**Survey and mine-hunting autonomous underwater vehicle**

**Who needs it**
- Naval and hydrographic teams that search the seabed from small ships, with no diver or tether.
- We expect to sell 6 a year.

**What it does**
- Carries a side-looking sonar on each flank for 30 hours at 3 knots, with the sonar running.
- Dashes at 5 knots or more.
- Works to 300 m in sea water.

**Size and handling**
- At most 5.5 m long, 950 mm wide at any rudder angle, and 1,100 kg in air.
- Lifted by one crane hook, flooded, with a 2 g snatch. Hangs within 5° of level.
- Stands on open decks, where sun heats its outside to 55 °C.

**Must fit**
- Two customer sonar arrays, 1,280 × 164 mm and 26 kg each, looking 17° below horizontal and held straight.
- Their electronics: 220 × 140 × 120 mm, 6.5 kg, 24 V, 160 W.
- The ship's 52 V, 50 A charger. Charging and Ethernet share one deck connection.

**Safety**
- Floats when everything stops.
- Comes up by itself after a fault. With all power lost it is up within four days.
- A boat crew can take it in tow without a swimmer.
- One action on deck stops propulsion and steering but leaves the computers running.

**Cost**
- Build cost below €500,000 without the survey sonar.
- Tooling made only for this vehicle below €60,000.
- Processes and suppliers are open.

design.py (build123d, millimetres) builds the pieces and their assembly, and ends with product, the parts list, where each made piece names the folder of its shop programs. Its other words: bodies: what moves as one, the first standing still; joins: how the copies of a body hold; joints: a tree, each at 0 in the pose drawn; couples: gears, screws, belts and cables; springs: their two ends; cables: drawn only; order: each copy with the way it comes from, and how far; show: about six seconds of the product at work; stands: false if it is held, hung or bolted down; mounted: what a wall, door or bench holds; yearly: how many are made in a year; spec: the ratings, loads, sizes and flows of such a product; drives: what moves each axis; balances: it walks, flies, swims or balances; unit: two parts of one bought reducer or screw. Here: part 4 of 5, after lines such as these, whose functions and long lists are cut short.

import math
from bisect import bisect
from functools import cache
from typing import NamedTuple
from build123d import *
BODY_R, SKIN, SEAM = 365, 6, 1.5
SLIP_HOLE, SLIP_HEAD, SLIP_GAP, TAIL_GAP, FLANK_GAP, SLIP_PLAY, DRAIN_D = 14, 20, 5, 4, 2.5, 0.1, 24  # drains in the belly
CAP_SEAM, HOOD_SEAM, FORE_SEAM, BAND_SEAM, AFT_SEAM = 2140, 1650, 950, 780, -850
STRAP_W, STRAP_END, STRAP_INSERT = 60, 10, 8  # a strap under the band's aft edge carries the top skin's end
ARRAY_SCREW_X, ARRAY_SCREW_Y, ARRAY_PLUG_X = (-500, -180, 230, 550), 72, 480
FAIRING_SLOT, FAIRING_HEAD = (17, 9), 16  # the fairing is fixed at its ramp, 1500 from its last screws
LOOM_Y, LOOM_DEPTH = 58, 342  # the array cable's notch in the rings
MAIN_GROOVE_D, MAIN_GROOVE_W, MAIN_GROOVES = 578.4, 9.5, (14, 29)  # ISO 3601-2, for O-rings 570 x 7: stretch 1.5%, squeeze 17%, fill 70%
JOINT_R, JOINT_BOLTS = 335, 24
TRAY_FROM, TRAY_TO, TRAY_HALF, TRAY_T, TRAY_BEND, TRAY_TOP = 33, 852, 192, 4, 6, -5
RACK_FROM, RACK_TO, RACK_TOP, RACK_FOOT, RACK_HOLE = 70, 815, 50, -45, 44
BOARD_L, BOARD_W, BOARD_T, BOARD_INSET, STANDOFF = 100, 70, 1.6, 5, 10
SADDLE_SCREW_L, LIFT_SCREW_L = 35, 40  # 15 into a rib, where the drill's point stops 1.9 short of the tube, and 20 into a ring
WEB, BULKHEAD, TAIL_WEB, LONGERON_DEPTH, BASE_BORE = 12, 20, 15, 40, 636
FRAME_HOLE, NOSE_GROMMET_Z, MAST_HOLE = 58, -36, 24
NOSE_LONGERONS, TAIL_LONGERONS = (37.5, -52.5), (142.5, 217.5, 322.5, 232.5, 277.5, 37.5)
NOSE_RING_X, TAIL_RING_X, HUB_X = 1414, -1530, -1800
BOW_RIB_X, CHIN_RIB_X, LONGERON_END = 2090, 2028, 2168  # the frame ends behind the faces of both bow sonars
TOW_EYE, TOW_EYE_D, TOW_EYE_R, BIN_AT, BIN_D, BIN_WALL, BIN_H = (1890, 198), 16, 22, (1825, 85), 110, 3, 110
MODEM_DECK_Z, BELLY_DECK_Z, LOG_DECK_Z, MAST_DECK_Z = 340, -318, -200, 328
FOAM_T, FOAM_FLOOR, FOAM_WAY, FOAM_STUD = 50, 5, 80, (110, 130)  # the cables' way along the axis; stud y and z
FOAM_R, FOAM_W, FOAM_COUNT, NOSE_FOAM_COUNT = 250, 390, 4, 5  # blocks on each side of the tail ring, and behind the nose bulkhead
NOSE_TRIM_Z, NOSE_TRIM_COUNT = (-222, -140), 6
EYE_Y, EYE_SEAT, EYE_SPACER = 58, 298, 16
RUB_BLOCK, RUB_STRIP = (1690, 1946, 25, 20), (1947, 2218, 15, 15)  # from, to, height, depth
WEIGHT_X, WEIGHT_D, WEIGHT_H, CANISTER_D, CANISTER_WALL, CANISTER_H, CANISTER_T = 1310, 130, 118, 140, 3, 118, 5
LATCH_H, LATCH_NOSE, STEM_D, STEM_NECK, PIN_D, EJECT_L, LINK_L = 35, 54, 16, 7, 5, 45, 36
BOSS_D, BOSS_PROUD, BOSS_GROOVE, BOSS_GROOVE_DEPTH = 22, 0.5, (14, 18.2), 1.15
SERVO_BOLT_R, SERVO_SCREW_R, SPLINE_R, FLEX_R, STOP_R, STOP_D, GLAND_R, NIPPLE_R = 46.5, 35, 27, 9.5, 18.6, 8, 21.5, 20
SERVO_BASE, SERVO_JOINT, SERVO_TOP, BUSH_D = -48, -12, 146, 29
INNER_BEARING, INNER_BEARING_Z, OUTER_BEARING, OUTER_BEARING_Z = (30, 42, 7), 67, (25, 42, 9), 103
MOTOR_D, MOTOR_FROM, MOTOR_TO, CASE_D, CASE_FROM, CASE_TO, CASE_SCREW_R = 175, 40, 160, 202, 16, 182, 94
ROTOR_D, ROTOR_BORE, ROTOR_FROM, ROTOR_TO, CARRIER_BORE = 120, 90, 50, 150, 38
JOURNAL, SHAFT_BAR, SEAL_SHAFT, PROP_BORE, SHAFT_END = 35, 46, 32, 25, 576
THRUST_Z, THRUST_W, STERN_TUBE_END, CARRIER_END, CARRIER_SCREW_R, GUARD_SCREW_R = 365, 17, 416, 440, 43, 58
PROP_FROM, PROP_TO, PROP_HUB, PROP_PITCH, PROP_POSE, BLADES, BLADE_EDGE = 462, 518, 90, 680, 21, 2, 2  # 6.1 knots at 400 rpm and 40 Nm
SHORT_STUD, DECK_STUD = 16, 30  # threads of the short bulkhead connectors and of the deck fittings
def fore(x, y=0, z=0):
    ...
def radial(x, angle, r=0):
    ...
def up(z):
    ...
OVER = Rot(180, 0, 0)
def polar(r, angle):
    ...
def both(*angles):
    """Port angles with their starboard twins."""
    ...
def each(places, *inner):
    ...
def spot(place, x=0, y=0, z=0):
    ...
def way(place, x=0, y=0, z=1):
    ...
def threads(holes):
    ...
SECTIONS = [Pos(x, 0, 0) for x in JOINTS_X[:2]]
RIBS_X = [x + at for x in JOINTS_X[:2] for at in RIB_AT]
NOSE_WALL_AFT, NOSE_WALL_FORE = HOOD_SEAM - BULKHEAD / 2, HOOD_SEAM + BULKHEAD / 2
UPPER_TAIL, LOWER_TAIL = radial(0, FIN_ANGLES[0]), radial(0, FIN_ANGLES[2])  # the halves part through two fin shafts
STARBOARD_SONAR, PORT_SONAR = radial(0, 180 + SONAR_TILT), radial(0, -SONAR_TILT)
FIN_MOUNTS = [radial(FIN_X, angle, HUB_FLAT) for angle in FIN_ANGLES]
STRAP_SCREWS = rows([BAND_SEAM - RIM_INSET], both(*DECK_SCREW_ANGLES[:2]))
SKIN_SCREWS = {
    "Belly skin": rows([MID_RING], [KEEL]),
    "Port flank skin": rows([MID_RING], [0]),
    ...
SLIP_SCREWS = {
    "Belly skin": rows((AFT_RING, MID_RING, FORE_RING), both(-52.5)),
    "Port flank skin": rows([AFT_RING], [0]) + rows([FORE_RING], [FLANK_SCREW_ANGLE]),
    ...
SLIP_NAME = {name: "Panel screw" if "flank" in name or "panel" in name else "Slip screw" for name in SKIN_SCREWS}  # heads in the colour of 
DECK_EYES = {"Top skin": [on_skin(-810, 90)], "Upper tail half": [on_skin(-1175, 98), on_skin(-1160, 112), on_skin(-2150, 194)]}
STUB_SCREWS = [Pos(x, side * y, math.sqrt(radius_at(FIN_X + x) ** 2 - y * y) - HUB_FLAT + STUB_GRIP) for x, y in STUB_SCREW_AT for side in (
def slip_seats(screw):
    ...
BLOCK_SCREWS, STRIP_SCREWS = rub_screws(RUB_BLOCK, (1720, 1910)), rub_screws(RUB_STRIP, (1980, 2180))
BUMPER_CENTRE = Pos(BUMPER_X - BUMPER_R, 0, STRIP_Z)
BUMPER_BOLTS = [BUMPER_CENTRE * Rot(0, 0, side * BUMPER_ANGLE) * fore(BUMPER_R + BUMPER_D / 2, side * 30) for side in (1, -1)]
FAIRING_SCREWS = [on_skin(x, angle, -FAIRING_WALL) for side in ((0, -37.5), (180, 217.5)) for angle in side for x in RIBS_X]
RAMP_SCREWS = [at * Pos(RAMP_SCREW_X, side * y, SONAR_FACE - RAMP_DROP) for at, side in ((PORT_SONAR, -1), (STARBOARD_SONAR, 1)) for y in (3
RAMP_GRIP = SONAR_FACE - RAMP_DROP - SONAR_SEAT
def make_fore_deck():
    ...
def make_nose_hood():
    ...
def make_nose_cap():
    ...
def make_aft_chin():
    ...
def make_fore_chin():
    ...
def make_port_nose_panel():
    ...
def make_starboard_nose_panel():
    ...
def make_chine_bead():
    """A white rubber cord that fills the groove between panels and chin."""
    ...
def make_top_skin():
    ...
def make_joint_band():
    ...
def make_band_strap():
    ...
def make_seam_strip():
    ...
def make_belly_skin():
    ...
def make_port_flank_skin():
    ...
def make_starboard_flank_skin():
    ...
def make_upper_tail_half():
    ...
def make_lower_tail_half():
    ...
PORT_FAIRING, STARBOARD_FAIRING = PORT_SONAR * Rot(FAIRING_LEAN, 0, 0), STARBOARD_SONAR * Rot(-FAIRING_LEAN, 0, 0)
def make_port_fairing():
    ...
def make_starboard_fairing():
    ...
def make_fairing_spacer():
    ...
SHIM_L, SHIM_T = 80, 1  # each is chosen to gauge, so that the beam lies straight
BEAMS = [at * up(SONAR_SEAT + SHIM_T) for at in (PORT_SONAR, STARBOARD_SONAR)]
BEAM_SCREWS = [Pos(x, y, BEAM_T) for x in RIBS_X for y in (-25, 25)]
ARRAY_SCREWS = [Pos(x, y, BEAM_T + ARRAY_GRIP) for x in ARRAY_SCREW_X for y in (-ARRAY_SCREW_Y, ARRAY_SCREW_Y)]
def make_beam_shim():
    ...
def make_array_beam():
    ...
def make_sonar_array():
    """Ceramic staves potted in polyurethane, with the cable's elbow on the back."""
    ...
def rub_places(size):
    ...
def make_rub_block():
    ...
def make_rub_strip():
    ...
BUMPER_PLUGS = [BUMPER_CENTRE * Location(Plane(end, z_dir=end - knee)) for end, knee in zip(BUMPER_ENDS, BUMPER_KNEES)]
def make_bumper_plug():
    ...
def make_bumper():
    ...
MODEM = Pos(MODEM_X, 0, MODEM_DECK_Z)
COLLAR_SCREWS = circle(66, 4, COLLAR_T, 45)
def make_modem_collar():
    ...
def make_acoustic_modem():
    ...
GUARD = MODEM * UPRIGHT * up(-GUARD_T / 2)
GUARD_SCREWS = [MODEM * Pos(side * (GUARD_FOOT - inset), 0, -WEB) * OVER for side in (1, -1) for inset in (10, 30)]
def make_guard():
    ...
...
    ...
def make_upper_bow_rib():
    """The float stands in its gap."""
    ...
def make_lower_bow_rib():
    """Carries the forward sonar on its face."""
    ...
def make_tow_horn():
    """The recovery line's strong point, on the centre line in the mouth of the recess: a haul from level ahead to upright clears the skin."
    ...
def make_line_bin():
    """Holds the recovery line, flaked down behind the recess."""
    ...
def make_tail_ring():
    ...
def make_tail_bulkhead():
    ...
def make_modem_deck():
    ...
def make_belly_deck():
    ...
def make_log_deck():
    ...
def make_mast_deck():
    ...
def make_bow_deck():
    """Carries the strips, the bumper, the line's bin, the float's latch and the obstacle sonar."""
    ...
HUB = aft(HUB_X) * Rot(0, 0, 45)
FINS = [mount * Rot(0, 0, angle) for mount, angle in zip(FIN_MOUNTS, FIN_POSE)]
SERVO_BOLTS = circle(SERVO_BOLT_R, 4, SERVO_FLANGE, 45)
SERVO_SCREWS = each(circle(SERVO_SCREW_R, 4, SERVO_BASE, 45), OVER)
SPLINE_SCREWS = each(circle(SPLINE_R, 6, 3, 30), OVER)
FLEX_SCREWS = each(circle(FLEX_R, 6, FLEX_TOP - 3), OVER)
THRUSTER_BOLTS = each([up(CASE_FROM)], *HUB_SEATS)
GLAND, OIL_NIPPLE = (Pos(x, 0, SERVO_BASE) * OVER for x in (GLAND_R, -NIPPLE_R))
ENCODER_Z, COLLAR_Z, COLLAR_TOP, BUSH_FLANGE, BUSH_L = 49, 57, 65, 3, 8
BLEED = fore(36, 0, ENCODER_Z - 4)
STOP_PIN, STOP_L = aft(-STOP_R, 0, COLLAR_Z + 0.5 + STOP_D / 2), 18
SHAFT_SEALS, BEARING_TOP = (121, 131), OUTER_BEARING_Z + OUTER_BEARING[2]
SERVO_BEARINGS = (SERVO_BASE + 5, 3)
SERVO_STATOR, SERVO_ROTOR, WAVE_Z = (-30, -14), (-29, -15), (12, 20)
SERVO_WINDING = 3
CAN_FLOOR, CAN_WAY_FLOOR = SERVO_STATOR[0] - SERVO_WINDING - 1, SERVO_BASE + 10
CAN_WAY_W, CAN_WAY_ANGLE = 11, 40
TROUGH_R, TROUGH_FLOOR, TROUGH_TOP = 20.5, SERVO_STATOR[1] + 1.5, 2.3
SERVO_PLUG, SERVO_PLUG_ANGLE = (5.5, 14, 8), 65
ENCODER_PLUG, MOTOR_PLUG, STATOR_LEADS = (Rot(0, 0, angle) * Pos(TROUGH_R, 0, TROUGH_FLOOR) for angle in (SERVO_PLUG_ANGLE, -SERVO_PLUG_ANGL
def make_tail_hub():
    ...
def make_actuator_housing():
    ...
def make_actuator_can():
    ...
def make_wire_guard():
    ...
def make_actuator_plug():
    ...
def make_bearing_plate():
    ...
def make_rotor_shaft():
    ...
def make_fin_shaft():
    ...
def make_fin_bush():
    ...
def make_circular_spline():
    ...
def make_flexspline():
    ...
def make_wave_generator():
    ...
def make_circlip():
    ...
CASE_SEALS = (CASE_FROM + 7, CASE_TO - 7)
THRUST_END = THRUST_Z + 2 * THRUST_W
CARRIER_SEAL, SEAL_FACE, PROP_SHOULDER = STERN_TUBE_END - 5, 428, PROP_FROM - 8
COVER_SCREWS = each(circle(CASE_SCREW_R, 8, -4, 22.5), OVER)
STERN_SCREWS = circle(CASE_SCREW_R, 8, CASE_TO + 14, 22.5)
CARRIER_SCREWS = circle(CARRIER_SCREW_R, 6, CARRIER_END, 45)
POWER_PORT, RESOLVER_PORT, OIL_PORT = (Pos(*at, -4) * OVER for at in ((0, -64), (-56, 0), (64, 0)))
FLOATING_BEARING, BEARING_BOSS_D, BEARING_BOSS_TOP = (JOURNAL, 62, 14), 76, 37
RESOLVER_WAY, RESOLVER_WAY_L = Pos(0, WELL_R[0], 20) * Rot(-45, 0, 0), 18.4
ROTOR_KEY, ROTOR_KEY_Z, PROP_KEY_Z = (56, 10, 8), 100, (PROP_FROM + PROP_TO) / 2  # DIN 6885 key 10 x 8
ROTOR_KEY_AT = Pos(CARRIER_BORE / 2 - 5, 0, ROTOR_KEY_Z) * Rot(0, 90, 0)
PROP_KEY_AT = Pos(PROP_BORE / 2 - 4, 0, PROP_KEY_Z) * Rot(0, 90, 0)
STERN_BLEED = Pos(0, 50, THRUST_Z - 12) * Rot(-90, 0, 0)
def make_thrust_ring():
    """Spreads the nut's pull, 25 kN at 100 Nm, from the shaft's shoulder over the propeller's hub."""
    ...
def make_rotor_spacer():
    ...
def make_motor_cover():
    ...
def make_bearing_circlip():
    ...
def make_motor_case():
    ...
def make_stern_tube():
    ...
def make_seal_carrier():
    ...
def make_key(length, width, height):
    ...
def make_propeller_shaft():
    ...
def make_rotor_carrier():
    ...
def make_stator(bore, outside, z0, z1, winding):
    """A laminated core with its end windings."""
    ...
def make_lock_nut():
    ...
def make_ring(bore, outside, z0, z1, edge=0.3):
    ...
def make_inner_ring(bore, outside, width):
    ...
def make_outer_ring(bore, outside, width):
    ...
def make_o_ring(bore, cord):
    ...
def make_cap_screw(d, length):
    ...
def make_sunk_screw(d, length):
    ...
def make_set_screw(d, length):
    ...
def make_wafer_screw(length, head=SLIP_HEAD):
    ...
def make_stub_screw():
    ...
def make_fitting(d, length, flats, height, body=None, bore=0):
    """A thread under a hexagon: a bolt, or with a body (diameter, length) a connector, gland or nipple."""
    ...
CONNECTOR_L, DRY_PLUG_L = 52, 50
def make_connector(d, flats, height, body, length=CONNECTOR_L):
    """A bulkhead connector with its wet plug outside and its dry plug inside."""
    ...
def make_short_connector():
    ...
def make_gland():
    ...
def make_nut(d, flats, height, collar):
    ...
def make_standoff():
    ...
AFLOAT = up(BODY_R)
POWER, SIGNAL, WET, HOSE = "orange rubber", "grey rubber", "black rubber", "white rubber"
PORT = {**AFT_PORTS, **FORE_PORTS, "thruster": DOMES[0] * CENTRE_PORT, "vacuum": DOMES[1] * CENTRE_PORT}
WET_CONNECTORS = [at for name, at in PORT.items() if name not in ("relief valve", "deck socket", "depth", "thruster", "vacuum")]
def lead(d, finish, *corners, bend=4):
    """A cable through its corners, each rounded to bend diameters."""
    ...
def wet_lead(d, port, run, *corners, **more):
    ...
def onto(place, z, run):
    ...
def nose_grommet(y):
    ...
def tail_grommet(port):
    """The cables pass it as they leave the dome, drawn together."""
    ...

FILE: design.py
def nose_leads():
    leads = [
        wet_lead(8, "modem", 40, spot(MODEM, 175, 0, -76), spot(MODEM, 37, 0, -76)),
        wet_lead(6, "probe", 35, *onto(PROBE, 140, 115)),
        wet_lead(6, "obstacle sonar", 120, *nose_grommet(-14), (1760, -110, -20), (1830, -100, 44), (BOW_RIB_X - 40, *BOW_RIB_WAY), *onto(SCANNER * SCANNER_PLUG, 0, 28)),
        wet_lead(8, "forward sonar", 100, *nose_grommet(10), *onto(LOOKOUT, -40, -60)),
        wet_lead(8, "log", 60, *onto(LOG * LOG_PLUG, 0, 55)),
        wet_lead(6, "weight", 170, *onto(RAMS[0], 112, 36)),
        wet_lead(6, "float", 120, *nose_grommet(-4), (1745, -70, -25), (1785, -60, 35), *onto(RAMS[1], 112, 40)),
    ]
    for name, sonar, side in (("port array", PORT_SONAR, -1), ("starboard array", STARBOARD_SONAR, 1)):
        line = [(1384, LOOM_Y, 250), (1150, LOOM_Y, LOOM_DEPTH), (ARRAY_PLUG_X + 115, LOOM_Y, LOOM_DEPTH), (ARRAY_PLUG_X + 45, 0, LOOM_DEPTH), (ARRAY_PLUG_X + 15, 0, LOOM_DEPTH)]
        leads.append(wet_lead(8, name, 40, *[spot(sonar, x, side * y, z) for x, y, z in line]))
    return leads


def well_lead(d, finish, port, r, first, last, z, end):
    """From a connector round the motor cover's well: slack enough to join it with the cover held off."""
    turn = [(*polar(r, angle), z) for angle in range(first, last, 30 if last > first else -30)] + [(*polar(r, last), z)]
    return lead(d, finish, *[spot(THRUSTER, *p) for p in [(*polar(r, first), spot(port, z=-SHORT_STUD).Z), *turn, *end]])


def actuator_leads(mount):
    """Three phases, and the encoder's cores laid flat. Its own lead has 230 of slack round the guard, so it is plugged with the can held clear of the rotor."""

    def into(pair, side, rise=0):
        return [spot(pair, 0, side * (SERVO_PLUG[1] / 2 + run), SERVO_PLUG[2] / 2 + rise) for run in (3, 0)]

    def up_the_flute(y, rise=0):
        return [(GLAND_R, y / 2, CAN_WAY_FLOOR - 2), (GLAND_R, y / 2, low), (flute, y, low + 5), (flute, y, high + rise)]

    flute, low, high = GLAND_R + CAN_WAY_W / 2 - 1, CAN_WAY_FLOOR + 1, TROUGH_FLOOR + SERVO_PLUG[2] / 2
    lines = [(1.2, up_the_flute(4) + into(ENCODER_PLUG, -1))]
    for core in (-1.3, 0, 1.3):
        lines.append((1.2, up_the_flute(core - 3, core) + into(MOTOR_PLUG, 1, core)))
        lines.append((1.2, [spot(STATOR_LEADS, 0, -core, z - TROUGH_FLOOR) for z in (SERVO_STATOR[1], high + core)] + into(MOTOR_PLUG, -1, core)))
    down = [(x, 0, z) for x, z in ((17, ENCODER_Z), (17, ENCODER_Z - 3.6), (SPLINE_R, ENCODER_Z - 3.6), (SPLINE_R, -1.5))]
    loop = [(*polar(TROUGH_R + 1, -45 * k), -0.25 * k) for k in range(1, 14)]
    lines.append((1, down + loop + into(ENCODER_PLUG, 1)))
    return [lead(d, SIGNAL, *[spot(mount, *p) for p in line], bend=3) for d, line in lines]


def tail_leads():
    leads = [
        wet_lead(6, "mast", 48, spot(MAST_PORT, z=CONNECTOR_L)),
        wet_lead(6, "enable plug", 32, (-1280, -75, 250), *onto(ENABLE_SOCKET * UNDER_DECK, LEAD_PLUG[2], 26)),
        wet_lead(16, "deck socket", 56, (-1308, -44, 206), *onto(DECK_SOCKET * UNDER_DECK, CHARGE_PLUG[2], 56)),
        wet_lead(6, "main switch", 32, (-1280, 75, 250), *onto(MAIN_SWITCH * UNDER_DECK, LEAD_PLUG[2], 26)),
        wet_lead(16, "thruster", 340, *onto(THRUSTER * POWER_PORT, CONNECTOR_L, 140)),
        wet_lead(7, "resolver", 60, *tail_grommet("resolver"), *onto(THRUSTER * RESOLVER_PORT, CONNECTOR_L, 220)),
        lead(5, HOSE, *onto(COMPENSATORS[1] * OIL_PORTS[0], 0, 30)[::-1], *onto(THRUSTER * OIL_PORT, 16, 220)),
        *[well_lead(5, POWER, POWER_PORT, r, -90, 60, 27, [(*polar(r + 7, 72), MOTOR_FROM - 6)]) for r in (58.5, 64, 69.5)],
        well_lead(2, SIGNAL, RESOLVER_PORT, 56, 180, 120, 26, onto(RESOLVER_WAY, -RESOLVER_WAY_L, RESOLVER_WAY_L + 12)),
    ]
    for k, mount in enumerate(FIN_MOUNTS):
        inside = spot(mount, 200, 0, SERVO_BASE - 46), *onto(mount * GLAND, -8, 54)
        leads.append(wet_lead(6, f"fin {k + 1}", 60, *tail_grommet(f"fin {k + 1}"), *inside, bend=3))
        leads.append(lead(5, HOSE, *onto(COMPENSATORS[0] * OIL_PORTS[k], 0, 30)[::-1], spot(mount, 160 + 20 * k, 0, SERVO_BASE - 60), *onto(mount * OIL_NIPPLE, 16, 44)))
        leads += actuator_leads(mount)
    return leads


def ropes():
    """The strop between the eye bolts, and the recovery line from the tow horn through its bin to the float."""
    strop = lead(9, "grey rubber", spot(EYES[0], 0, 0, 12.5), (HOOD_SEAM, 0, EYE_SEAT + 25), spot(EYES[1], 0, 0, 12.5))
    # The line is floating HMPE of 30 kN, spliced to the horn and knotted behind the float; its 10 m in the bin are one bight here
    stowed = [spot(LINE_BIN, x, 0, z) for x, z in ((-30, BIN_H + 50), (-30, 6), (30, 6), (30, BIN_H + 22))]
    line = lead(6, POWER, *[(TOW_EYE[0], y, TOW_EYE[1] - 4) for y in (-BULKHEAD / 2, 45)], *stowed, spot(FLOAT, 0, 70, LINE_Z), spot(FLOAT, 0, -40, LINE_Z))
    for point in line["through"][-2:]:
        point[0] = "float"
    return [strop, line]


BOARD_POSTS = each(each(SECTIONS[:1], *FIN_BOARDS) + [SECTIONS[1] * SAFETY_BOARD], *BOARD_CORNERS)


def placed(piece, places):
    return [AFLOAT * place * piece for place in places]

if __name__ == "__main__":
    assembly = Compound(children=[
        *placed(make_hull_tube(), each(JOINTS[:2], up(TUBE_FROM))),  # Hull tube
        *placed(make_hull_rib(), RIBS),  # Hull rib
        *placed(make_lift_rib(), [LIFT_RIB]),  # Lift rib
        *placed(make_spigot_ring(), JOINTS),  # Spigot ring
        *placed(make_socket_ring(), JOINTS),  # Socket ring
        *placed(make_hull_dome(), each(DOMES, OVER)),  # Hull dome
        *placed(make_connector_plate(), DOMES),  # Connector plate
        *placed(make_o_ring(MAIN_GROOVE_D - 0.4, 7), each(JOINTS, *[up(-z) for z in MAIN_GROOVES])),  # Hull O-ring
        *placed(make_cap_screw(8, 40), each(JOINTS, *JOINT_SEATS)),  # Joint bolt
        *placed(make_ring(0, DOWEL_D + 0.01, -DOWEL_L / 2, DOWEL_L / 2, 1), each(JOINTS, DOWEL)),  # Joint dowel
        *placed(make_anode(40), each(RIBS, RIB_ANODE)),  # Hull anode
        *placed(make_bearer(), BEARERS),  # Bearer
        *placed(make_battery_rail(), each(SECTIONS, *RAILS)),  # Battery rail
        *placed(make_battery_tray(), TRAYS),  # Battery tray
        *placed(make_tray_guide(), each(SECTIONS, *GUIDES)),  # Tray guide
        *placed(make_tray_stud(), each(TRAYS, *TRAY_STUDS)),  # Tray stud
        *placed(make_electronics_rack(), SECTIONS),  # Electronics rack
        *placed(make_cap_screw(8, 20), each(TRAYS, *TRAY_SCREWS)),  # Tray screw
        *placed(make_battery_module(), each(SECTIONS, *BATTERIES)),  # Battery module
        *placed(make_cap_screw(8, 20), each(SECTIONS, *BATTERY_SCREWS)),  # Battery screw
        *placed(make_unit("Thruster drive"), unit_places("Thruster drive")),  # Thruster drive
        *placed(make_unit("Contactor"), unit_places("Contactor")),  # Contactor
        *placed(make_unit("Branch fuses"), unit_places("Branch fuses")),  # Branch fuses
        *placed(make_unit("Fuse box"), unit_places("Fuse box")),  # Fuse box
        *placed(make_unit("Converter"), unit_places("Converter")),  # Converter
        *placed(make_unit("Breaker unit"), unit_places("Breaker unit")),  # Breaker unit
        *placed(make_unit("Computer"), unit_places("Computer")),  # Computer
        *placed(make_unit("Inertial unit"), unit_places("Inertial unit")),  # Inertial unit
        *placed(make_unit("Sonar electronics"), unit_places("Sonar electronics")),  # Sonar electronics
        *placed(make_unit("Reserve battery"), unit_places("Reserve battery")),  # Reserve battery
        *placed(make_unit("Network switch"), unit_places("Network switch")),  # Network switch
        *placed(make_cap_screw(5, 12), each(SECTIONS[:1], *rack_screws(0)) + each(SECTIONS[1:], *rack_screws(1))),  # Unit screw
        *placed(make_fin_driver_board(), each(SECTIONS[:1], *FIN_BOARDS)),  # Fin driver board
        *placed(make_safety_board(), [SECTIONS[1] * SAFETY_BOARD]),  # Safety board
        *placed(make_standoff(), each(BOARD_POSTS, up(-STANDOFF))),  # Standoff
        *placed(make_cap_screw(3, 6), each(BOARD_POSTS, up(BOARD_T))),  # Board screw
        *placed(make_grommet(RACK_HOLE, TRAY_T), each(SECTIONS, GROMMET)),  # Grommet
        *placed(make_loom_post(), each(SECTIONS, *LOOM_POSTS)),  # Loom post
        *placed(make_fan_plate(), each(TRAYS, FAN_PLATE)),  # Fan plate
        *placed(make_fan(), each(TRAYS, FAN_PLATE * FAN_SEAT)),  # Fan
        *placed(make_cap_screw(4, 50), each(each(TRAYS, FAN_PLATE * FAN_SEAT), *FAN_SCREWS)),  # Fan screw
        *placed(make_leak_probe(), LEAK_PROBES),  # Leak probe
        *placed(make_connector(16, 24, 10, 22), WET_CONNECTORS),  # Wet connector
        *placed(make_connector(20, 30, 12, 30), [PORT["thruster"]]),  # Power connector
        *placed(make_connector(20, 30, 12, 30), [PORT["deck socket"]]),  # Charge connector
        *placed(make_fitting(20, SHORT_STUD, 30, 12, (30, CONNECTOR_L - 12)), [THRUSTER * POWER_PORT]),  # Motor connector
        *placed(make_short_connector(), [THRUSTER * RESOLVER_PORT]),  # Resolver connector
        *placed(make_fitting(16, 31, 24, 10, (20, 14)), [PORT["relief valve"]]),  # Relief valve
        *placed(make_fitting(20, 31, 30, 10, (26, 16)), [PORT["vacuum"]]),  # Vacuum port
        *placed(make_connector(20, 30, 10, 22, 36), [PORT["depth"]]),  # Depth sensor
        *placed(make_saddle_bar(), SADDLES),  # Saddle bar
        *placed(make_sunk_screw(10, SADDLE_SCREW_L), SADDLE_SCREWS),  # Saddle screw
        *placed(make_sunk_screw(10, LIFT_SCREW_L), LIFT_SCREWS),  # Lift screw
        *placed(make_deck_plate(), PLATES[::2]),  # Deck plate
        *placed(make_bail_plate(), PLATES[1:2]),  # Bail plate
        *placed(make_lifting_bail(), [PLATES[1] * up(3)]),  # Lifting bail
        *placed(make_shackle_lug(), LUGS),  # Shackle lug
        *placed(make_shackle_rest(), RESTS),  # Shackle rest
        *placed(make_fitting(10, 55, 16, 6.4), each(PLATES, *PLATE_BOLTS)),  # Plate bolt
        *placed(make_shackle_bow(), LUGS),  # Shackle bow
        *placed(make_shackle_pin(), LUGS),  # Shackle pin
        *placed(make_beam_shim(), each(BEAMS, *[Pos(x, 0, -SHIM_T) for x in RIBS_X])),  # Beam shim
        *placed(make_array_beam(), BEAMS),  # Array beam
        *placed(make_sunk_screw(8, 30), each(BEAMS, *BEAM_SCREWS)),  # Beam screw
        *placed(make_sonar_array(), BEAMS),  # Sonar array
        *placed(make_cap_screw(6, 40), each(BEAMS, *ARRAY_SCREWS)),  # Array screw
        *placed(make_port_fairing(), [PORT_FAIRING]),  # Port fairing
        *placed(make_starboard_fairing(), [STARBOARD_FAIRING]),  # Starboard fairing
        *placed(make_fairing_spacer(), each(RAMP_SCREWS, up(-RAMP_GRIP))),  # Fairing spacer
        *placed(make_wafer_screw(20, FAIRING_HEAD), each(FAIRING_SCREWS, up(SLIP_PLAY))),  # Fairing screw
        *placed(make_sunk_screw(5, 50), RAMP_SCREWS),  # Ramp screw
        *placed(make_base_ring(), BASE_RINGS),  # Base ring
        *placed(make_cap_screw(8, 25), each(BASE_RINGS, *BASE_BOLTS)),  # Frame bolt
        *placed(make_nose_longeron(), [Rot(angle, 0, 0) * NOSE_LONGERON for angle in both(NOSE_LONGERONS[0])]),  # Nose longeron
        *placed(make_chin_longeron(), [Rot(angle, 0, 0) * NOSE_LONGERON for angle in both(NOSE_LONGERONS[1])]),  # Chin longeron
        *placed(make_tail_longeron(), [Rot(angle, 0, 0) * TAIL_LONGERON for angle in TAIL_LONGERONS]),  # Tail longeron
        *placed(make_nose_web(), NOSE_WEBS),  # Nose web
        *placed(make_tail_web(), TAIL_WEBS),  # Tail web
        *placed(make_tow_horn(), [TOW_HORN]),  # Tow horn
        *placed(make_line_bin(), [LINE_BIN]),  # Line bin
        *placed(make_nose_ring(), [NOSE_RING]),  # Nose ring
        *placed(make_nose_bulkhead(), [NOSE_WALL]),  # Nose bulkhead
        *placed(make_upper_bow_rib(), [BOW_RIB]),  # Upper bow rib
        *placed(make_lower_bow_rib(), [CHIN_RIB]),  # Lower bow rib
        *placed(make_tail_ring(), [TAIL_RING]),  # Tail ring
        *placed(make_tail_bulkhead(), [TAIL_WALL]),  # Tail bulkhead
        *placed(make_modem_deck(), [MODEM_DECK]),  # Modem deck
        *placed(make_belly_deck(), [BELLY_DECK]),  # Belly deck
        *placed(make_log_deck(), [LOG_DECK]),  # Log deck
        *placed(make_bow_deck(), [BOW_DECK]),  # Bow deck
        *placed(make_mast_deck(), [MAST_DECK]),  # Mast deck
        *placed(make_foam_block(), SHALLOW_FOAM),  # Foam block
        *placed(make_deep_foam_block(), DEEP_FOAM),  # Deep foam block
        *placed(make_ring(0, 10, -STUD_L, 0, 0.6), FOAM_STUDS),  # Foam stud
        *placed(make_ring(0, 10, -NOSE_STUD_L, 0, 0.6), NOSE_STUDS),  # Nose stud
        *placed(make_ring(10.5, 30, 0, WASHER_T), FOAM_WASHERS),  # Foam washer
        *placed(make_nut(10, 16, 8.4, 3), each(FOAM_WASHERS, up(WASHER_T))),  # Foam nut
        *placed(make_grommet(FRAME_HOLE, BULKHEAD), [fore(NOSE_WALL_FORE, 0, NOSE_GROMMET_Z)]),  # Nose grommet
        *placed(make_grommet(FRAME_HOLE, WEB), [fore(TAIL_RING_X)]),  # Tail grommet
        *placed(make_ring(6, MAST_HOLE + 0.6, -WEB, 0, 1), [MAST_BUSH]),  # Mast bush
        *placed(make_trim_weight(), sum(NOSE_TRIM, []) + TAIL_TRIM),  # Trim weight
        *placed(make_cap_screw(10, 140), trim_seats(*NOSE_TRIM)),  # Nose trim bolt
        *placed(make_cap_screw(10, 35), trim_seats(TAIL_TRIM)),  # Tail trim bolt
        *placed(make_anode(60), ANODES),  # Anode
        *placed(make_cap_screw(8, 30), ANODE_SCREWS),  # Anode screw
        *placed(make_acoustic_modem(), [MODEM]),  # Acoustic modem
        *placed(make_modem_collar(), [MODEM]),  # Modem collar
        *placed(make_cap_screw(5, 40), each([MODEM], *COLLAR_SCREWS)),  # Collar screw
        *placed(make_guard(), [GUARD]),  # Guard
        *placed(make_cap_screw(5, 20), GUARD_SCREWS),  # Guard screw
        *placed(make_doppler_log(), [LOG]),  # Doppler log
        *placed(make_obstacle_sonar(), [SCANNER]),  # Obstacle sonar
        *placed(make_cap_screw(6, 20), each([LOG], *LOG_SCREWS) + each([SCANNER], *SCANNER_SCREWS) + each([LOOKOUT], *LOOKOUT_SCREWS)),  # Sensor screw
        *placed(make_forward_sonar(), [LOOKOUT]),  # Forward sonar
        *placed(make_cap_screw(6, 30), each(COMPENSATORS, *COMPENSATOR_SCREWS)),  # Bulkhead screw
        *placed(make_water_probe(), [PROBE]),  # Water probe
        *placed(make_pinger(), [PINGER]),  # Pinger
        *placed(make_compensator(), COMPENSATORS),  # Compensator
        *placed(make_enable_plug(), [ENABLE_SOCKET]),  # Enable plug
        *placed(make_main_switch(), [MAIN_SWITCH]),  # Main switch
        *placed(make_fitting(20, DECK_STUD, 30, 8, (26, BODY_R - MAST_DECK_Z - 9)), [DECK_SOCKET]),  # Deck socket
        *placed(make_lead_plug(*LEAD_PLUG), each([ENABLE_SOCKET, MAIN_SWITCH], UNDER_DECK)),  # Lead plug
        *placed(make_lead_plug(*CHARGE_PLUG), [DECK_SOCKET * UNDER_DECK]),  # Charge plug
        *placed(make_canister(), [CANISTER * up(CANISTER_T)]),  # Canister
        *placed(make_canister_foot(), [CANISTER]),  # Canister foot
        *placed(make_canister_lid(), [LID]),  # Canister lid
        *placed(make_cap_screw(6, 16), each([CANISTER], *CANISTER_SCREWS)),  # Canister screw
        *placed(make_latch_block(), LATCH_BLOCKS),  # Latch block
        *placed(make_cap_screw(5, 40), each(LATCHES[:1], *LATCH_SCREWS)),  # Weight latch screw
        *placed(make_cap_screw(5, 45), each(LATCHES[1:], *LATCH_SCREWS)),  # Float latch screw
        *placed(make_release_actuator(), RAMS),  # Release actuator
        *placed(make_release_rod(), RAMS),  # Release rod
        *placed(make_latch_pin(), each(LATCH_BLOCKS, PIN_LINE)),  # Latch pin
        *placed(make_release_stem(), [STEMS[0] * up(LINK_L)]),  # Release stem
        *placed(make_corrodible_link(), STEMS[:1]),  # Corrodible link
        *placed(make_float_stem(), STEMS[1:]),  # Float stem
        *placed(make_eject_spring(), STEMS),  # Eject spring
        *placed(make_drop_weight(), STEMS[:1]),  # Drop weight
        *placed(make_float_lid(), [FLOAT]),  # Float lid
        *placed(make_float_core(), [FLOAT]),  # Float core
        *placed(make_ring(8, FLOAT_INSERT, 0, 16, 0), [FLOAT]),  # Float insert
        *placed(make_belly_skin(), [Pos()]),  # Belly skin
        *placed(make_port_flank_skin(), [Pos()]),  # Port flank skin
        *placed(make_starboard_flank_skin(), [Pos()]),  # Starboard flank skin
        *placed(make_top_skin(), [Pos()]),  # Top skin
        *placed(make_joint_band(), [Pos()]),  # Joint band
        *placed(make_band_strap(), [Pos()]),  # Band strap
        *placed(make_ring(6, STRAP_INSERT + 0.08, -2 * SKIN, -SKIN - 0.1, 0), STRAP_SCREWS),  # Strap insert
        *placed(make_seam_strip(), [Pos()]),  # Seam strip
        *placed(make_aft_chin(), [Pos()]),  # Aft chin
        *placed(make_fore_chin(), [Pos()]),  # Fore chin
        *placed(make_port_nose_panel(), [Pos()]),  # Port nose panel
        *placed(make_starboard_nose_panel(), [Pos()]),  # Starboard nose panel
        *placed(make_fore_deck(), [Pos()]),  # Fore deck
        *placed(make_nose_hood(), [Pos()]),  # Nose hood
        *placed(make_nose_cap(), [Pos()]),  # Nose cap
        *placed(make_upper_tail_half(), [UPPER_TAIL]),  # Upper tail half
        *placed(make_lower_tail_half(), [LOWER_TAIL]),  # Lower tail half
        *placed(make_sunk_screw(6, 16), sum(SKIN_SCREWS.values(), [])),  # Skin screw
        *placed(make_wafer_screw(16), slip_seats("Slip screw")),  # Slip screw
        *placed(make_wafer_screw(16), slip_seats("Panel screw")),  # Panel screw
        *placed(make_chine_bead(), [Pos()]),  # Chine bead
        *placed(make_rub_block(), rub_places(RUB_BLOCK)),  # Rub block
        *placed(make_rub_strip(), rub_places(RUB_STRIP)),  # Rub strip
        *placed(make_sunk_screw(5, 35), BLOCK_SCREWS + STRIP_SCREWS),  # Strip screw
        *placed(make_bumper(), [BUMPER_CENTRE]),  # Bumper
        *placed(make_bumper_plug(), BUMPER_PLUGS),  # Bumper plug
        *placed(make_sunk_screw(5, 40), BUMPER_BOLTS),  # Bumper screw
        *placed(make_eye_spacer(), EYES),  # Eye spacer
        *placed(make_eye_bolt(), EYES),  # Eye bolt
        *placed(make_deck_eye(), sum(DECK_EYES.values(), [])),  # Deck eye
        *placed(make_nut(5, 8, 4.7, 1.5), each(sum(DECK_EYES.values(), []), up(-SKIN - 0.05) * OVER)),  # Deck eye nut
        *placed(make_mast_foot(), [up(MAST_DECK_Z)]),  # Mast foot
        *placed(make_fore_post(), [FORE_POST_AT]),  # Fore post
        *placed(make_aft_post(), [AFT_POST_AT]),  # Aft post
        *placed(make_sunk_screw(8, 30), POST_SCREWS),  # Post screw
        *placed(make_cap_screw(8, 25), FOOT_SCREWS),  # Foot screw
        *placed(make_mast_plate(), MAST_SIDES),  # Mast plate
        *placed(make_cap_screw(5, 12), MAST_SCREWS),  # Mast screw
        *placed(make_radio_head(), [CAP]),  # Radio head
        *placed(make_cap_screw(8, 45), POD_SCREWS),  # Head screw
        *placed(make_mast_cap(), [CAP]),  # Mast cap
        *placed(make_sunk_screw(4, 16), each([CAP], *CAP_SCREWS)),  # Cap screw
        *placed(make_short_connector(), [MAST_PORT]),  # Mast connector
        *placed(make_o_ring(BOSS_GROOVE[0], 1.5), each(AERIALS.values(), up(-BOSS_GROOVE_DEPTH / 2))),  # Aerial O-ring
        *placed(make_radio_aerial(), [AERIALS["Radio aerial"]]),  # Radio aerial
        *placed(make_network_aerial(), [AERIALS["Network aerial"]]),  # Network aerial
        *placed(make_satellite_aerial(), [AERIALS["Satellite aerial"]]),  # Satellite aerial
        *placed(make_strobe(), [AERIALS["Strobe"]]),  # Strobe
        *placed(make_strobe(), [AERIALS["Beacon"]]),  # Beacon
        *placed(make_tail_hub(), [HUB]),  # Tail hub
        *placed(make_cap_screw(8, 35), HUB_BOLTS),  # Hub bolt
        *placed(make_actuator_housing(), FIN_MOUNTS),  # Actuator housing
        *placed(make_actuator_can(), FIN_MOUNTS),  # Actuator can
        *placed(make_bearing_plate(), FIN_MOUNTS),  # Bearing plate
        *placed(make_wire_guard(), FIN_MOUNTS),  # Wire guard
        *placed(make_actuator_plug(), each(FIN_MOUNTS, MOTOR_PLUG, ENCODER_PLUG)),  # Actuator plug
        *placed(make_rotor_shaft(), FIN_MOUNTS),  # Rotor shaft
        *placed(make_fin_shaft(), FINS),  # Fin shaft
        *placed(make_fin_bush(), each(FIN_MOUNTS, up(SERVO_TOP) * OVER)),  # Fin bush
        *placed(make_inner_ring(*INNER_BEARING), each(FIN_MOUNTS, up(INNER_BEARING_Z))),  # Gear bearing inner
        *placed(make_outer_ring(*INNER_BEARING), each(FIN_MOUNTS, up(INNER_BEARING_Z))),  # Gear bearing outer
        *placed(make_inner_ring(*OUTER_BEARING), each(FIN_MOUNTS, up(OUTER_BEARING_Z))),  # Fin bearing inner
        *placed(make_outer_ring(*OUTER_BEARING), each(FIN_MOUNTS, up(OUTER_BEARING_Z))),  # Fin bearing outer
        *placed(make_stator(30, 50, *SERVO_STATOR, SERVO_WINDING), FIN_MOUNTS),  # Fin stator
        *placed(make_ring(20, 29, *SERVO_ROTOR), FIN_MOUNTS),  # Fin rotor
        *placed(make_circular_spline(), FIN_MOUNTS),  # Circular spline
        *placed(make_flexspline(), FINS),  # Flexspline
        *placed(make_wave_generator(), FIN_MOUNTS),  # Wave generator
        *placed(make_inner_ring(8, 16, 5), each(FIN_MOUNTS, *[up(z) for z in SERVO_BEARINGS])),  # Rotor bearing inner
        *placed(make_outer_ring(8, 16, 5), each(FIN_MOUNTS, *[up(z) for z in SERVO_BEARINGS])),  # Rotor bearing outer
        *placed(make_ring(30, 47.95, ENCODER_Z, ENCODER_Z + 5), FIN_MOUNTS),  # Encoder stator
        *placed(make_ring(28, 44, COLLAR_Z - 2, COLLAR_Z), FINS),  # Encoder rotor
        *placed(make_o_ring(20, 3), each(FINS, *[up(z) for z in SHAFT_SEALS])),  # Shaft O-ring
        *placed(make_o_ring(56.5, 2), each(FIN_MOUNTS, up(-8))),  # Can O-ring
        *placed(make_circlip(), FINS),  # Circlip
        *placed(make_ring(0, STOP_D + 0.01, 0, STOP_L, 0.6), each(FIN_MOUNTS, STOP_PIN)),  # Stop pin
        *placed(make_ring(2.5, 3.5, -1, 38, 0), each(FIN_MOUNTS, Pos(SPLINE_R, 0, 3))),  # Wire sleeve
        *placed(make_cap_screw(5, 12), each(FINS, *FLEX_SCREWS)),  # Flexspline screw
        *placed(make_cap_screw(3, 20), each(FIN_MOUNTS, *SPLINE_SCREWS)),  # Spline screw
        *placed(make_cap_screw(4, 45), each(FIN_MOUNTS, *SERVO_SCREWS)),  # Can screw
        *placed(make_cap_screw(5, 20), each(FIN_MOUNTS, *SERVO_BOLTS)),  # Actuator bolt
        *placed(make_gland(), each(FIN_MOUNTS, GLAND)),  # Gland
        *placed(make_fitting(6, 8, 10, 5, (9, 11), 3), each(FIN_MOUNTS, OIL_NIPPLE) + [THRUSTER * OIL_PORT]),  # Oil nipple
        *placed(make_sunk_screw(5, 8), each(FIN_MOUNTS, BLEED) + [THRUSTER * STERN_BLEED]),  # Bleed screw
        *placed(make_fin(), FINS),  # Fin
        *placed(make_fin_dog(), each(FINS, *FIN_BOLTS)),  # Fin dog
        *placed(make_sunk_screw(6, 20), each(FINS, *FIN_BOLTS)),  # Fin bolt
        *placed(make_fin_stub(), FIN_MOUNTS),  # Fin stub
        *placed(make_stub_screw(), each(FIN_MOUNTS, *STUB_SCREWS)),  # Stub screw
        *placed(make_motor_cover(), [THRUSTER]),  # Motor cover
        *placed(make_motor_case(), [THRUSTER]),  # Motor case
        *placed(make_stern_tube(), [THRUSTER]),  # Stern tube
        *placed(make_seal_carrier(), [THRUSTER]),  # Seal carrier
        *placed(make_propeller_shaft(), [SHAFT_LINE]),  # Propeller shaft
        *placed(make_rotor_carrier(), [SHAFT_LINE]),  # Rotor carrier
        *placed(make_rotor_spacer(), [SHAFT_LINE]),  # Rotor spacer
        *placed(make_stator(ROTOR_D + 2, MOTOR_D - 0.06, MOTOR_FROM, MOTOR_TO, 6), [THRUSTER]),  # Thruster stator
        *placed(make_ring(ROTOR_BORE, ROTOR_D, ROTOR_FROM, ROTOR_TO), [SHAFT_LINE]),  # Thruster rotor
        *placed(make_key(*ROTOR_KEY), [SHAFT_LINE * ROTOR_KEY_AT]),  # Rotor key
        *placed(make_key(*PROP_KEY), [SHAFT_LINE * PROP_KEY_AT]),  # Propeller key
        *placed(make_inner_ring(*FLOATING_BEARING), [THRUSTER * up(CASE_FROM)]),  # Floating bearing inner
        *placed(make_outer_ring(*FLOATING_BEARING), [THRUSTER * up(CASE_FROM)]),  # Floating bearing outer
        *placed(make_bearing_circlip(), [THRUSTER]),  # Bearing circlip

        *placed(make_inner_ring(JOURNAL, 72, THRUST_W), each([THRUSTER], up(THRUST_Z), up(THRUST_Z + THRUST_W))),  # Thrust bearing inner
        *placed(make_outer_ring(JOURNAL, 72, THRUST_W), each([THRUSTER], up(THRUST_Z), up(THRUST_Z + THRUST_W))),  # Thrust bearing outer
        *placed(make_lock_nut(), [SHAFT_LINE * up(THRUST_END)]),  # Lock nut
        *placed(make_ring(33, 52, -3, 13), [THRUSTER]),  # Resolver stator
        *placed(make_ring(20, 32, -3, 13), [SHAFT_LINE]),  # Resolver rotor
        *placed(make_ring(SEAL_SHAFT + 1, 48.08, SEAL_FACE, SEAL_FACE + 8), [THRUSTER]),  # Seal seat
        *placed(make_ring(SEAL_SHAFT - 0.08, 54, THRUST_END + 10, SEAL_FACE), [SHAFT_LINE]),  # Seal head
        *placed(make_o_ring(170, 3), [THRUSTER * up(z) for z in CASE_SEALS]),  # Case O-ring
        *placed(make_o_ring(68.5, 2), [THRUSTER * up(CARRIER_SEAL)]),  # Carrier O-ring
        *placed(make_cap_screw(6, 30), each([THRUSTER], *COVER_SCREWS)),  # Cover screw
        *placed(make_cap_screw(6, 25), each([THRUSTER], *STERN_SCREWS)),  # Stern screw
        *placed(make_cap_screw(5, 35), each([THRUSTER], *CARRIER_SCREWS)),  # Carrier screw
        *placed(make_cap_screw(8, 30), each([THRUSTER], *THRUSTER_BOLTS)),  # Thruster bolt
        *placed(make_rope_guard(), [THRUSTER * up(CARRIER_END)]),  # Rope guard
        *placed(make_sunk_screw(5, 40), each([THRUSTER * up(CARRIER_END)], *ROPE_GUARD_SCREWS)),  # Rope guard screw
        *placed(make_thrust_ring(), [SHAFT_LINE]),  # Thrust ring
        *placed(make_propeller(), [SHAFT_LINE * up(PROP_KEY_Z)]),  # Propeller
        *placed(make_propeller_anode(), [SHAFT_LINE * up(PROP_KEY_Z)]),  # Propeller anode
        *placed(make_sunk_screw(4, 16), each([SHAFT_LINE * up(PROP_KEY_Z)], *HUB_ANODE_SCREWS)),  # Propeller anode screw
        *placed(make_ring(21, 37, 0, 3, 0), [SHAFT_LINE * up(PROP_TO)]),  # Propeller washer
        *placed(make_nut(20, 30, 18, 6), [SHAFT_LINE * up(PROP_TO + 3)]),  # Propeller nut
        *placed(make_spinner(), [SHAFT_LINE * up(PROP_TO)]),  # Spinner
        *placed(make_set_screw(6, 20), [SHAFT_LINE * up(PROP_TO) * SPINNER_LOCK * up(-LOCK_SUNK)]),  # Spinner screw
    ])


# ---------------------------------------------------------------- the product

ALUMINIUM, SHEET, STAINLESS, ASA, ACETAL = "aluminium 6061-T6", "aluminium 5052-H32", "stainless steel 316", "ASA", "acetal (POM)"
HULL_PLATE = "aluminium 5083-O"  # keeps 125 MPa beside a weld
YELLOW, YELLOW_PAINT, BLACK, DARK, WHITE = "#f7e210 plastic", "#f7e210 paint", "#211f1c plastic", "#3a3a36 plastic", "#ecebdc plastic"
HARD, BRIGHT, STEEL = "dark grey anodised aluminium", "aluminium", "stainless steel"
THRUSTER_MOTOR = "frameless brushless torque motor 175 x 120, 48 V 2500 W, 60 Nm"
RESOLVER = "frameless resolver size 21"
FACE_SEAL = "rubber-bellows face seal 32 x 54 x 19 with seat 48 x 8, carbon on silicon carbide"
FIN_MOTOR = "frameless brushless motor 50 x 16 with Hall sensors, 24 V, 0.3 Nm at 1.5 A, 80 W peak"
FIN_GEAR = "strain wave reducer set size 17, ratio 100"
FIN_ENCODER = "inductive ring encoder 48"
GEAR_BEARING, FIN_BEARING = "deep groove ball bearing 61806, 30 x 42 x 7", "deep groove ball bearing 61905, 25 x 42 x 9"
SHORT_CONNECTOR = "short subsea bulkhead connector M16 with face seal and mated plug"
RAM = "subsea linear actuator 24 V 12 W, 300 N, stroke 20, self-locking, with settable end switches"
AHEAD, ASTERN, ABOVE, BELOW, TO_PORT, TO_STARBOARD = (Vector(v) for v in ((1, 0, 0), (-1, 0, 0), (0, 0, 1), (0, 0, -1), (0, 1, 0), (0, -1, 0)))


def made(folder, material, finish, **more):
    return {"folder": folder, "material": material, "finish": finish, **more}


def bought(sold_as, finish, grams, **more):
    return {"bought": sold_as, "finish": finish, "grams": grams, **more}


def standard(size, finish=STEEL):
    return {"bought": size, "material": STAINLESS, "finish": finish}


def cased(name):
    return bought(UNITS[name].sold_as, "light grey paint", UNITS[name].grams, material=ALUMINIUM, threads=threads(unit_holes(name)))


def lot(name, count=1, index=0, skip=0):
    """The index-th lot of count copies."""
    return [f"{name}-{skip + index * count + k + 1}" for k in range(count)]


def put(copies, side=None, travel=60):
    step = {"put": [copies] if isinstance(copies, str) else copies}
    return step if side is None else {**step, "from": side, "travel": travel}


def led(copies, *moves):
    return {**put(copies), "path": list(moves)}


def joint_bolts(index):
    return [led(lot("Joint bolt", JOINT_BOLTS // 4, 4 * index + k), AHEAD * 60, way(radial(0, 45 + 90 * k)) * 120) for k in range(4)]


def driven(name, seats, skip=0, travel=60):
    """Copies that each come along their own axis."""
    return [put(f"{name}-{skip + k + 1}", way(seat), travel) for k, seat in enumerate(seats)]


def group(name, *steps):
    return {"group": name, "steps": list(steps)}


def joined(how, first, *others):
    return [[first, other, how] for other in others]


def section_steps(k):
    n, out, boards = k + 1, (ASTERN, AHEAD)[k], (lot("Fin driver board", 4), lot("Safety board"))[k]
    units = [f"{name}-{i + 1}" for name, unit in UNITS.items() for i, place in enumerate(unit.places) if place[0] == k]
    return group(
        f"section {n}",
        put(f"Hull tube-{n}"),
        put(f"Hull rib-{2 * k + 1}", ASTERN, 300),
        put(f"Hull rib-{2 * k + 2}", AHEAD, 320),
        *[put("Lift rib-1", AHEAD, 80)] * (k == 0),
        put(f"Bearer-{2 * k + 1}", ASTERN, 150),
        put(f"Bearer-{2 * k + 2}", AHEAD, 150),
        put(lot("Battery rail", 2, k), AHEAD, 900),
        put(f"Spigot ring-{n}", ASTERN),
        put(f"Socket ring-{n + 1}", AHEAD),
        put(f"Joint dowel-{n + 1}", AHEAD),
        put(lot("Hull anode", 2, k), AHEAD),
        put(lot("Anode screw", 2, k, len(ANODES)), AHEAD),
        put(f"Leak probe-{n}", out, 30),
        put(lot("Tray stud", 2, k), ABOVE, 40),
        group(
            f"tray {n}",
            put(f"Battery tray-{n}"),
            put(lot("Tray guide", 2, k), BELOW),
            put(lot("Battery module", 4, k), ABOVE, 250),
            group(
                f"rack {n}",
                put(f"Electronics rack-{n}"),
                put(f"Grommet-{n}", ABOVE),
                put(lot("Standoff", 4 * len(boards), skip=16 * k), ABOVE),
                put(boards, ABOVE),
                put(lot("Board screw", 4 * len(boards), skip=16 * k), ABOVE),
                put(units + lot("Loom post", 2, k) + [f"Fan plate-{n}"], ABOVE),
                put(lot("Unit screw", len(rack_screws(k)), skip=k * len(rack_screws(0))), BELOW, 120),
                put(f"Fan-{n}", out),
                put(lot("Fan screw", 4, k), out),
            ),
            put(f"@rack {n}", ABOVE, 120),
            put(lot("Battery screw", 4, 2 * k), TO_PORT),
            put(lot("Battery screw", 4, 2 * k + 1), TO_STARBOARD),
        ),
        put(f"@tray {n}", out, 950),
        put(lot("Tray screw", 2, k), ABOVE, 40),
        put(lot("Hull O-ring", 2, k), ASTERN),
    )


def dome_steps(k, ring, out, fittings):
    return [put(f"Hull dome-{k + 1}"), put(ring, -out), put(f"Connector plate-{k + 1}", out), put(lot("Wet connector", 8 + k, skip=8 * k) + fittings, out)]


def hull_steps():
    steps = [
        section_steps(0), put("@section 1"),
        section_steps(1), put("@section 2", AHEAD, 100), *joint_bolts(1),
        group("aft dome", *dome_steps(0, "Socket ring-1", ASTERN, ["Power connector-1", "Charge connector-1", "Relief valve-1"]), put("Joint dowel-1", AHEAD)),
        put("@aft dome", ASTERN, 100), *joint_bolts(0),
        group("fore dome", *dome_steps(1, "Spigot ring-3", AHEAD, ["Vacuum port-1", "Depth sensor-1"]), put(lot("Hull O-ring", 2, 2), ASTERN)),
        put("@fore dome", AHEAD, 100), *joint_bolts(2),
        put(lot("Saddle bar", 2), ABOVE), put(lot("Saddle screw", len(SADDLE_SCREWS)) + lot("Lift screw", 4), ABOVE),
    ]
    for k, beam in enumerate(BEAMS):
        steps += [put(copies, way(beam), 80) for copies in (lot("Beam shim", 4, k), lot("Array beam", 1, k), lot("Beam screw", 8, k), lot("Sonar array", 1, k), lot("Array screw", 8, k))]
    for n in (1, 2):
        steps += [group(f"lug {n}", put(f"Deck plate-{n}"), put([f"Shackle lug-{n}", f"Shackle rest-{n}"], ABOVE)), put(f"@lug {n}", ABOVE)]
    steps += [group("bail", put("Bail plate-1"), put("Lifting bail-1", ABOVE)), put("@bail", ABOVE), put(lot("Plate bolt", 24), ABOVE, 160)]
    return steps + [put(lot("Shackle bow", 2), ABOVE, 80), put(lot("Shackle pin", 2), TO_STARBOARD, 100)]


def latch_steps(k):
    n, out = k + 1, way(RAMS[k])
    ram = group(f"ram {n}", put([f"Release actuator-{n}", f"Release rod-{n}"]), put(f"Latch pin-{n}", -out))
    return [ram, led(f"@ram {n}", out * (130, 70)[k], (TO_PORT, TO_STARBOARD)[k] * 400)]


def longeron_steps(name, angles):
    return [put(f"{name}-{k + 1}", way(radial(0, angle)), 300) for k, angle in enumerate(angles)]


def foam_nuts(k, *moves):
    return [led(lot(name, 2, k), *moves) for name in ("Foam washer", "Foam nut")]


def nose_steps():
    return group(
        "nose",
        group(
            "nose frame",
            put("Base ring-2"), put(["Modem deck-1", "Belly deck-1"], AHEAD), put("Nose ring-1", AHEAD), put("Log deck-1", AHEAD), put("Nose bulkhead-1", AHEAD),
            put("Bow deck-1", AHEAD), put("Tow horn-1", ABOVE, 300), put(["Line bin-1", "Upper bow rib-1"], ABOVE), put("Lower bow rib-1", BELOW),
            *longeron_steps("Nose longeron", both(NOSE_LONGERONS[0])), *longeron_steps("Chin longeron", both(NOSE_LONGERONS[1])),
            *driven("Nose web", NOSE_WEBS, travel=150),
        ),
        put("@nose frame"), put("Nose grommet-1", AHEAD), put("Anode-3", ASTERN), put("Anode screw-3", ASTERN),
        led(f"Foam block-{len(SHALLOW_FOAM)}", AHEAD * FOAM_T, ABOVE * 350),  # it slides aft into the nose ring
        *[put(block, ABOVE, 500) for block in lot("Foam block", skip=FOAM_COUNT) + lot("Deep foam block", len(DEEP_FOAM) - FOAM_COUNT, skip=FOAM_COUNT)],
        put(lot("Nose stud", 2), ASTERN, 440), *foam_nuts(2, AHEAD * 25), *foam_nuts(3, ASTERN * 25),
        put("Acoustic modem-1", ABOVE, 120), put("Modem collar-1", ABOVE, 120), put(lot("Collar screw", 4), ABOVE, 120),
        put("Guard-1", ABOVE, 150), put(lot("Guard screw", 4), BELOW),
        put("Doppler log-1", BELOW, 200), put(lot("Sensor screw", 4), ABOVE),
        put("Obstacle sonar-1", ABOVE, 200), put(lot("Sensor screw", 2, 2), BELOW),
        put("Forward sonar-1", AHEAD, 50), put(lot("Sensor screw", 4, skip=6), ASTERN, 40), put("Water probe-1", ASTERN, 30),
        put(lot("Anode", 2), AHEAD, 20), put(lot("Anode screw", 2), AHEAD, 40),
        *[put(weight, AHEAD, 30) for weight in lot("Trim weight", 2 * NOSE_TRIM_COUNT)], put(lot("Nose trim bolt", 4), AHEAD, 140),
        group("canister", put("Canister foot-1"), put("Canister-1", ABOVE), put("Canister lid-1", ABOVE), put("Latch block-1", ABOVE), put(lot("Weight latch screw", 4), ABOVE)),
        put("@canister", ABOVE), put(lot("Canister screw", 4), ABOVE),
        put("Latch block-2", ABOVE), put(lot("Float latch screw", 4), ABOVE),
        group("weight", put("Drop weight-1"), put("Corrodible link-1", ABOVE), put("Release stem-1", ABOVE), put("Eject spring-1", ABOVE, 100)),
        put("@weight", BELOW, 250), *latch_steps(0),
        group("float", put("Float lid-1"), put("Float insert-1", BELOW), put("Float core-1", BELOW, 150), put("Float stem-1", BELOW), put("Eject spring-2", BELOW, 100)),
        put("@float", ABOVE, 300), *latch_steps(1),
    )


def actuator_steps(k):
    n, out = k + 1, way(FIN_MOUNTS[k])
    bearing = lambda i: [f"Rotor bearing inner-{2 * k + i}", f"Rotor bearing outer-{2 * k + i}"]
    return group(
        f"actuator {n}",
        put(f"Actuator housing-{n}"), put(f"Fin bush-{n}", out),
        group(
            f"output {n}",
            put(f"Fin shaft-{n}"), *[put([f"{name} bearing inner-{n}", f"{name} bearing outer-{n}"], out, 200) for name in ("Gear", "Fin")],
            put(lot("Shaft O-ring", 2, k), out, 170), put([f"Encoder rotor-{n}", f"Encoder stator-{n}"], -out),
        ),
        put(f"@output {n}", -out, 280), put(f"Circlip-{n}", out, 120), put(f"Stop pin-{n}", ASTERN),
        put(f"Flexspline-{n}", -out, 80), put(lot("Flexspline screw", 6, k), -out, 80), put(f"Circular spline-{n}", -out),
        group(
            f"input {n}",
            put(f"Rotor shaft-{n}"), put(f"Fin rotor-{n}", out), put(bearing(1), -out), put(bearing(2), out), put(f"Bearing plate-{n}", out), put(f"Wave generator-{n}", out),
        ),
        put(f"@input {n}", -out), put(lot("Spline screw", 6, k), -out, 80), put(f"Wire sleeve-{n}", -out, 80),
        group(
            f"can {n}",
            put(f"Actuator can-{n}"), put([f"Gland-{n}", f"Oil nipple-{n}"], -out),  # the cores are laid in the flute before the stator covers it
            put(f"Fin stator-{n}", out), put(f"Wire guard-{n}", out), put(lot("Actuator plug", 2, k), out), put(f"Can O-ring-{n}", out),
        ),
        put(f"@can {n}", -out), put(lot("Can screw", 4, k), -out, 80), put(f"Bleed screw-{n}", AHEAD),
    )


def thruster_steps():
    thrust = lambda n: [f"Thrust bearing inner-{n}", f"Thrust bearing outer-{n}"]
    return group(
        "thruster",
        group(
            "shaft line",
            put("Propeller shaft-1"), put(thrust(1), ASTERN, 220), put(thrust(2), ASTERN, 220), put("Lock nut-1", ASTERN, 200),  # tightened and locked in the open
        ),
        put("@shaft line"), put("Stern tube-1", AHEAD, 430),
        put("Rotor key-1", way(SHAFT_LINE * ROTOR_KEY_AT)), put("Rotor carrier-1", AHEAD, 180), put("Thruster rotor-1", AHEAD, 180),
        put("Rotor spacer-1", AHEAD), put("Floating bearing inner-1", AHEAD), put("Resolver rotor-1", AHEAD),
        put("Seal head-1", ASTERN, 200),
        group("stern seal", put("Seal carrier-1"), put("Seal seat-1", AHEAD), put("Carrier O-ring-1", AHEAD)),
        put("Case O-ring-2", AHEAD, 200),
        group("stator", put("Motor case-1"), put("Thruster stator-1", AHEAD, 180)),
        put("@stator", AHEAD, 220), put(lot("Stern screw", 8), ASTERN),
        put("@stern seal", ASTERN, 200), put(lot("Carrier screw", 6), ASTERN),
        group(
            "cover",
            put("Motor cover-1"), put("Resolver stator-1", ASTERN), put("Floating bearing outer-1", ASTERN), put("Bearing circlip-1", ASTERN),  # the rollers stay in the outer ring
            put("Case O-ring-1", ASTERN), put(["Motor connector-1", "Resolver connector-1", "Oil nipple-5"], AHEAD),
        ),
        put("@cover", AHEAD), put(lot("Cover screw", 8), AHEAD), put("Bleed screw-5", ABOVE),
    )


def tail_steps():
    drive = [put("Tail hub-1")]
    for k, mount in enumerate(FIN_MOUNTS):
        drive += [actuator_steps(k), put(f"@actuator {k + 1}", way(mount), 100), put(lot("Actuator bolt", 4, k), way(mount))]
    return group(
        "tail",
        group(
            "tail frame",
            put("Base ring-1"), put("Mast deck-1", ASTERN), put("Tail ring-1", ASTERN), put("Tail bulkhead-1", ASTERN), *longeron_steps("Tail longeron", TAIL_LONGERONS),
            *driven("Tail web", TAIL_WEBS, travel=150),
        ),
        put("@tail frame"), put("Tail grommet-1", AHEAD), put(["Deck socket-1", "Main switch-1"], ABOVE),
        group("drive", *drive, thruster_steps(), put("@thruster", ASTERN, 100), put(lot("Thruster bolt", 8), ASTERN)),
        put("@drive", ASTERN), put(lot("Hub bolt", 8), AHEAD),
        put(lot("Compensator", 2), AHEAD, 10), put(lot("Bulkhead screw", 4), ASTERN, 35),
        put("Anode-6", AHEAD), put("Anode screw-6", AHEAD), put(lot("Anode", 2, skip=3), ASTERN), put(lot("Anode screw", 2, skip=3), ASTERN),
        *[put(weight, AHEAD) for weight in lot("Trim weight", len(TAIL_TRIM), skip=2 * NOSE_TRIM_COUNT)], put(lot("Tail trim bolt", 2), AHEAD, 120),
        put("Pinger-1", AHEAD),
        *[put(block, AHEAD, 700) for block in lot("Deep foam block", FOAM_COUNT)], *[put(block, ABOVE, 350) for block in lot("Foam block", FOAM_COUNT)],
        put(lot("Foam stud", 2), AHEAD, 900),
        *foam_nuts(0, AHEAD * 25), *foam_nuts(1, ASTERN * 21, ABOVE * 250),
    )


def skin_steps():
    sides = [BELOW, way(PORT_SONAR), way(STARBOARD_SONAR), ABOVE, ABOVE, BELOW, BELOW, TO_PORT, TO_STARBOARD, ABOVE, ABOVE, ABOVE, way(UPPER_TAIL), way(LOWER_TAIL)]
    steps, fixed, slipping, fitted = [], 0, dict.fromkeys(SLIP_NAME.values(), 0), 0
    for (name, seats), side in zip(SKIN_SCREWS.items(), sides):
        shell, slips, eyes = f"{name}-1", SLIP_SCREWS.get(name, []), DECK_EYES.get(name, [])
        if eyes:
            steps.append(group(name.lower(), put(shell), *driven("Deck eye", eyes, fitted), *driven("Deck eye nut", each(eyes, OVER), fitted)))
            shell = f"@{name.lower()}"
        if name == "Joint band":
            steps += [put("Seam strip-1", ABOVE, 500), group("band", put("Band strap-1"), *driven("Strap insert", STRAP_SCREWS), put(shell, ABOVE, 500))]
            shell = "@band"
        steps += [put(shell, side, 500), *driven("Skin screw", seats, fixed, 30), *driven(SLIP_NAME[name], slips, slipping[SLIP_NAME[name]], 30)]
        fixed, fitted = fixed + len(seats), fitted + len(eyes)
        slipping[SLIP_NAME[name]] += len(slips)
        if name == "Upper tail half":
            steps += mast_steps()
    for k, (name, sonar) in enumerate((("Port", PORT_SONAR), ("Starboard", STARBOARD_SONAR))):
        steps += [put(lot("Fairing spacer", 2, k), way(sonar)), put(f"{name} fairing-1", way(sonar), 100)]
        steps += [put([f"Rub block-{k + 1}", f"Rub strip-{k + 1}"], (TO_PORT, TO_STARBOARD)[k])]
    return steps + [
        *driven("Fairing screw", FAIRING_SCREWS, travel=30), *driven("Ramp screw", RAMP_SCREWS), *driven("Strip screw", BLOCK_SCREWS + STRIP_SCREWS),
        {"put": ["Chine bead-1"], "in_place": "wound"},  # laid along its groove
        group("bumper", put("Bumper-1"), *driven("Bumper plug", BUMPER_PLUGS)),
        put("@bumper", AHEAD, 120), *driven("Bumper screw", BUMPER_BOLTS), put(lot("Eye spacer", 2), ABOVE), put(lot("Eye bolt", 2), ABOVE),
    ]


def mast_steps():
    """The lower tail half is still off, so that a hand reaches under the deck through the port web. The mast's lead is fed down plug first, and its slit bush is fitted after."""
    return [
        group("mast", put("Mast foot-1"), put(["Fore post-1", "Aft post-1"], ABOVE), put(lot("Post screw", 2), BELOW)),
        put("@mast", ABOVE, 80), put(lot("Foot screw", 2), ABOVE), put("Enable plug-1", ABOVE, 80),
        *[
            led(name, BELOW * 22, Vector(HAND_HOLE_X - at.position.X, 170 - at.position.Y), BELOW * 270, TO_PORT * 300)
            for name, at in zip(lot("Lead plug", 2) + ["Charge plug-1"], (ENABLE_SOCKET, MAIN_SWITCH, DECK_SOCKET))
        ],
        put(lot("Mast plate", 2), ABOVE, 300), put(lot("Mast screw", 6), TO_PORT), put(lot("Mast screw", 6, 1), TO_STARBOARD),
        group("radio", put("Radio head-1"), put("Mast connector-1", BELOW), put(lot("Aerial O-ring", len(AERIALS)), ABOVE)),
        put("@radio", ABOVE, 140), put(lot("Head screw", 2), ABOVE, 80), put("Mast bush-1", BELOW, 30),
        put("Mast cap-1", ABOVE, 80), *driven("Cap screw", CAP_SCREWS), put([f"{name}-1" for name in AERIALS], ABOVE),
    ]


def outfit_steps():
    steps = []
    for k, fin in enumerate(FINS):
        steps += [put(f"Fin stub-{k + 1}", way(fin), 200), put(lot("Stub screw", 4, k), way(fin)), put(f"Fin-{k + 1}", way(fin), 120)]
        steps += [put(lot(name, 2, 2 * k + i), way(fin * FIN_BOLTS[2 * i])) for i in (0, 1) for name in ("Fin dog", "Fin bolt")]
    return steps + [
        put("Rope guard-1", ASTERN, 150), put(lot("Rope guard screw", 3), ASTERN), put("Thrust ring-1", ASTERN, 150), put("Propeller key-1", way(SHAFT_LINE * PROP_KEY_AT)),
        group("propeller", put("Propeller-1"), put("Propeller anode-1", AHEAD), put(lot("Propeller anode screw", 2), AHEAD)),
        put("@propeller", ASTERN, 130), *[put(f"{name}-1", ASTERN, 120) for name in ("Propeller washer", "Propeller nut", "Spinner")],
        put("Spinner screw-1", way(SHAFT_LINE * SPINNER_LOCK)),
    ]
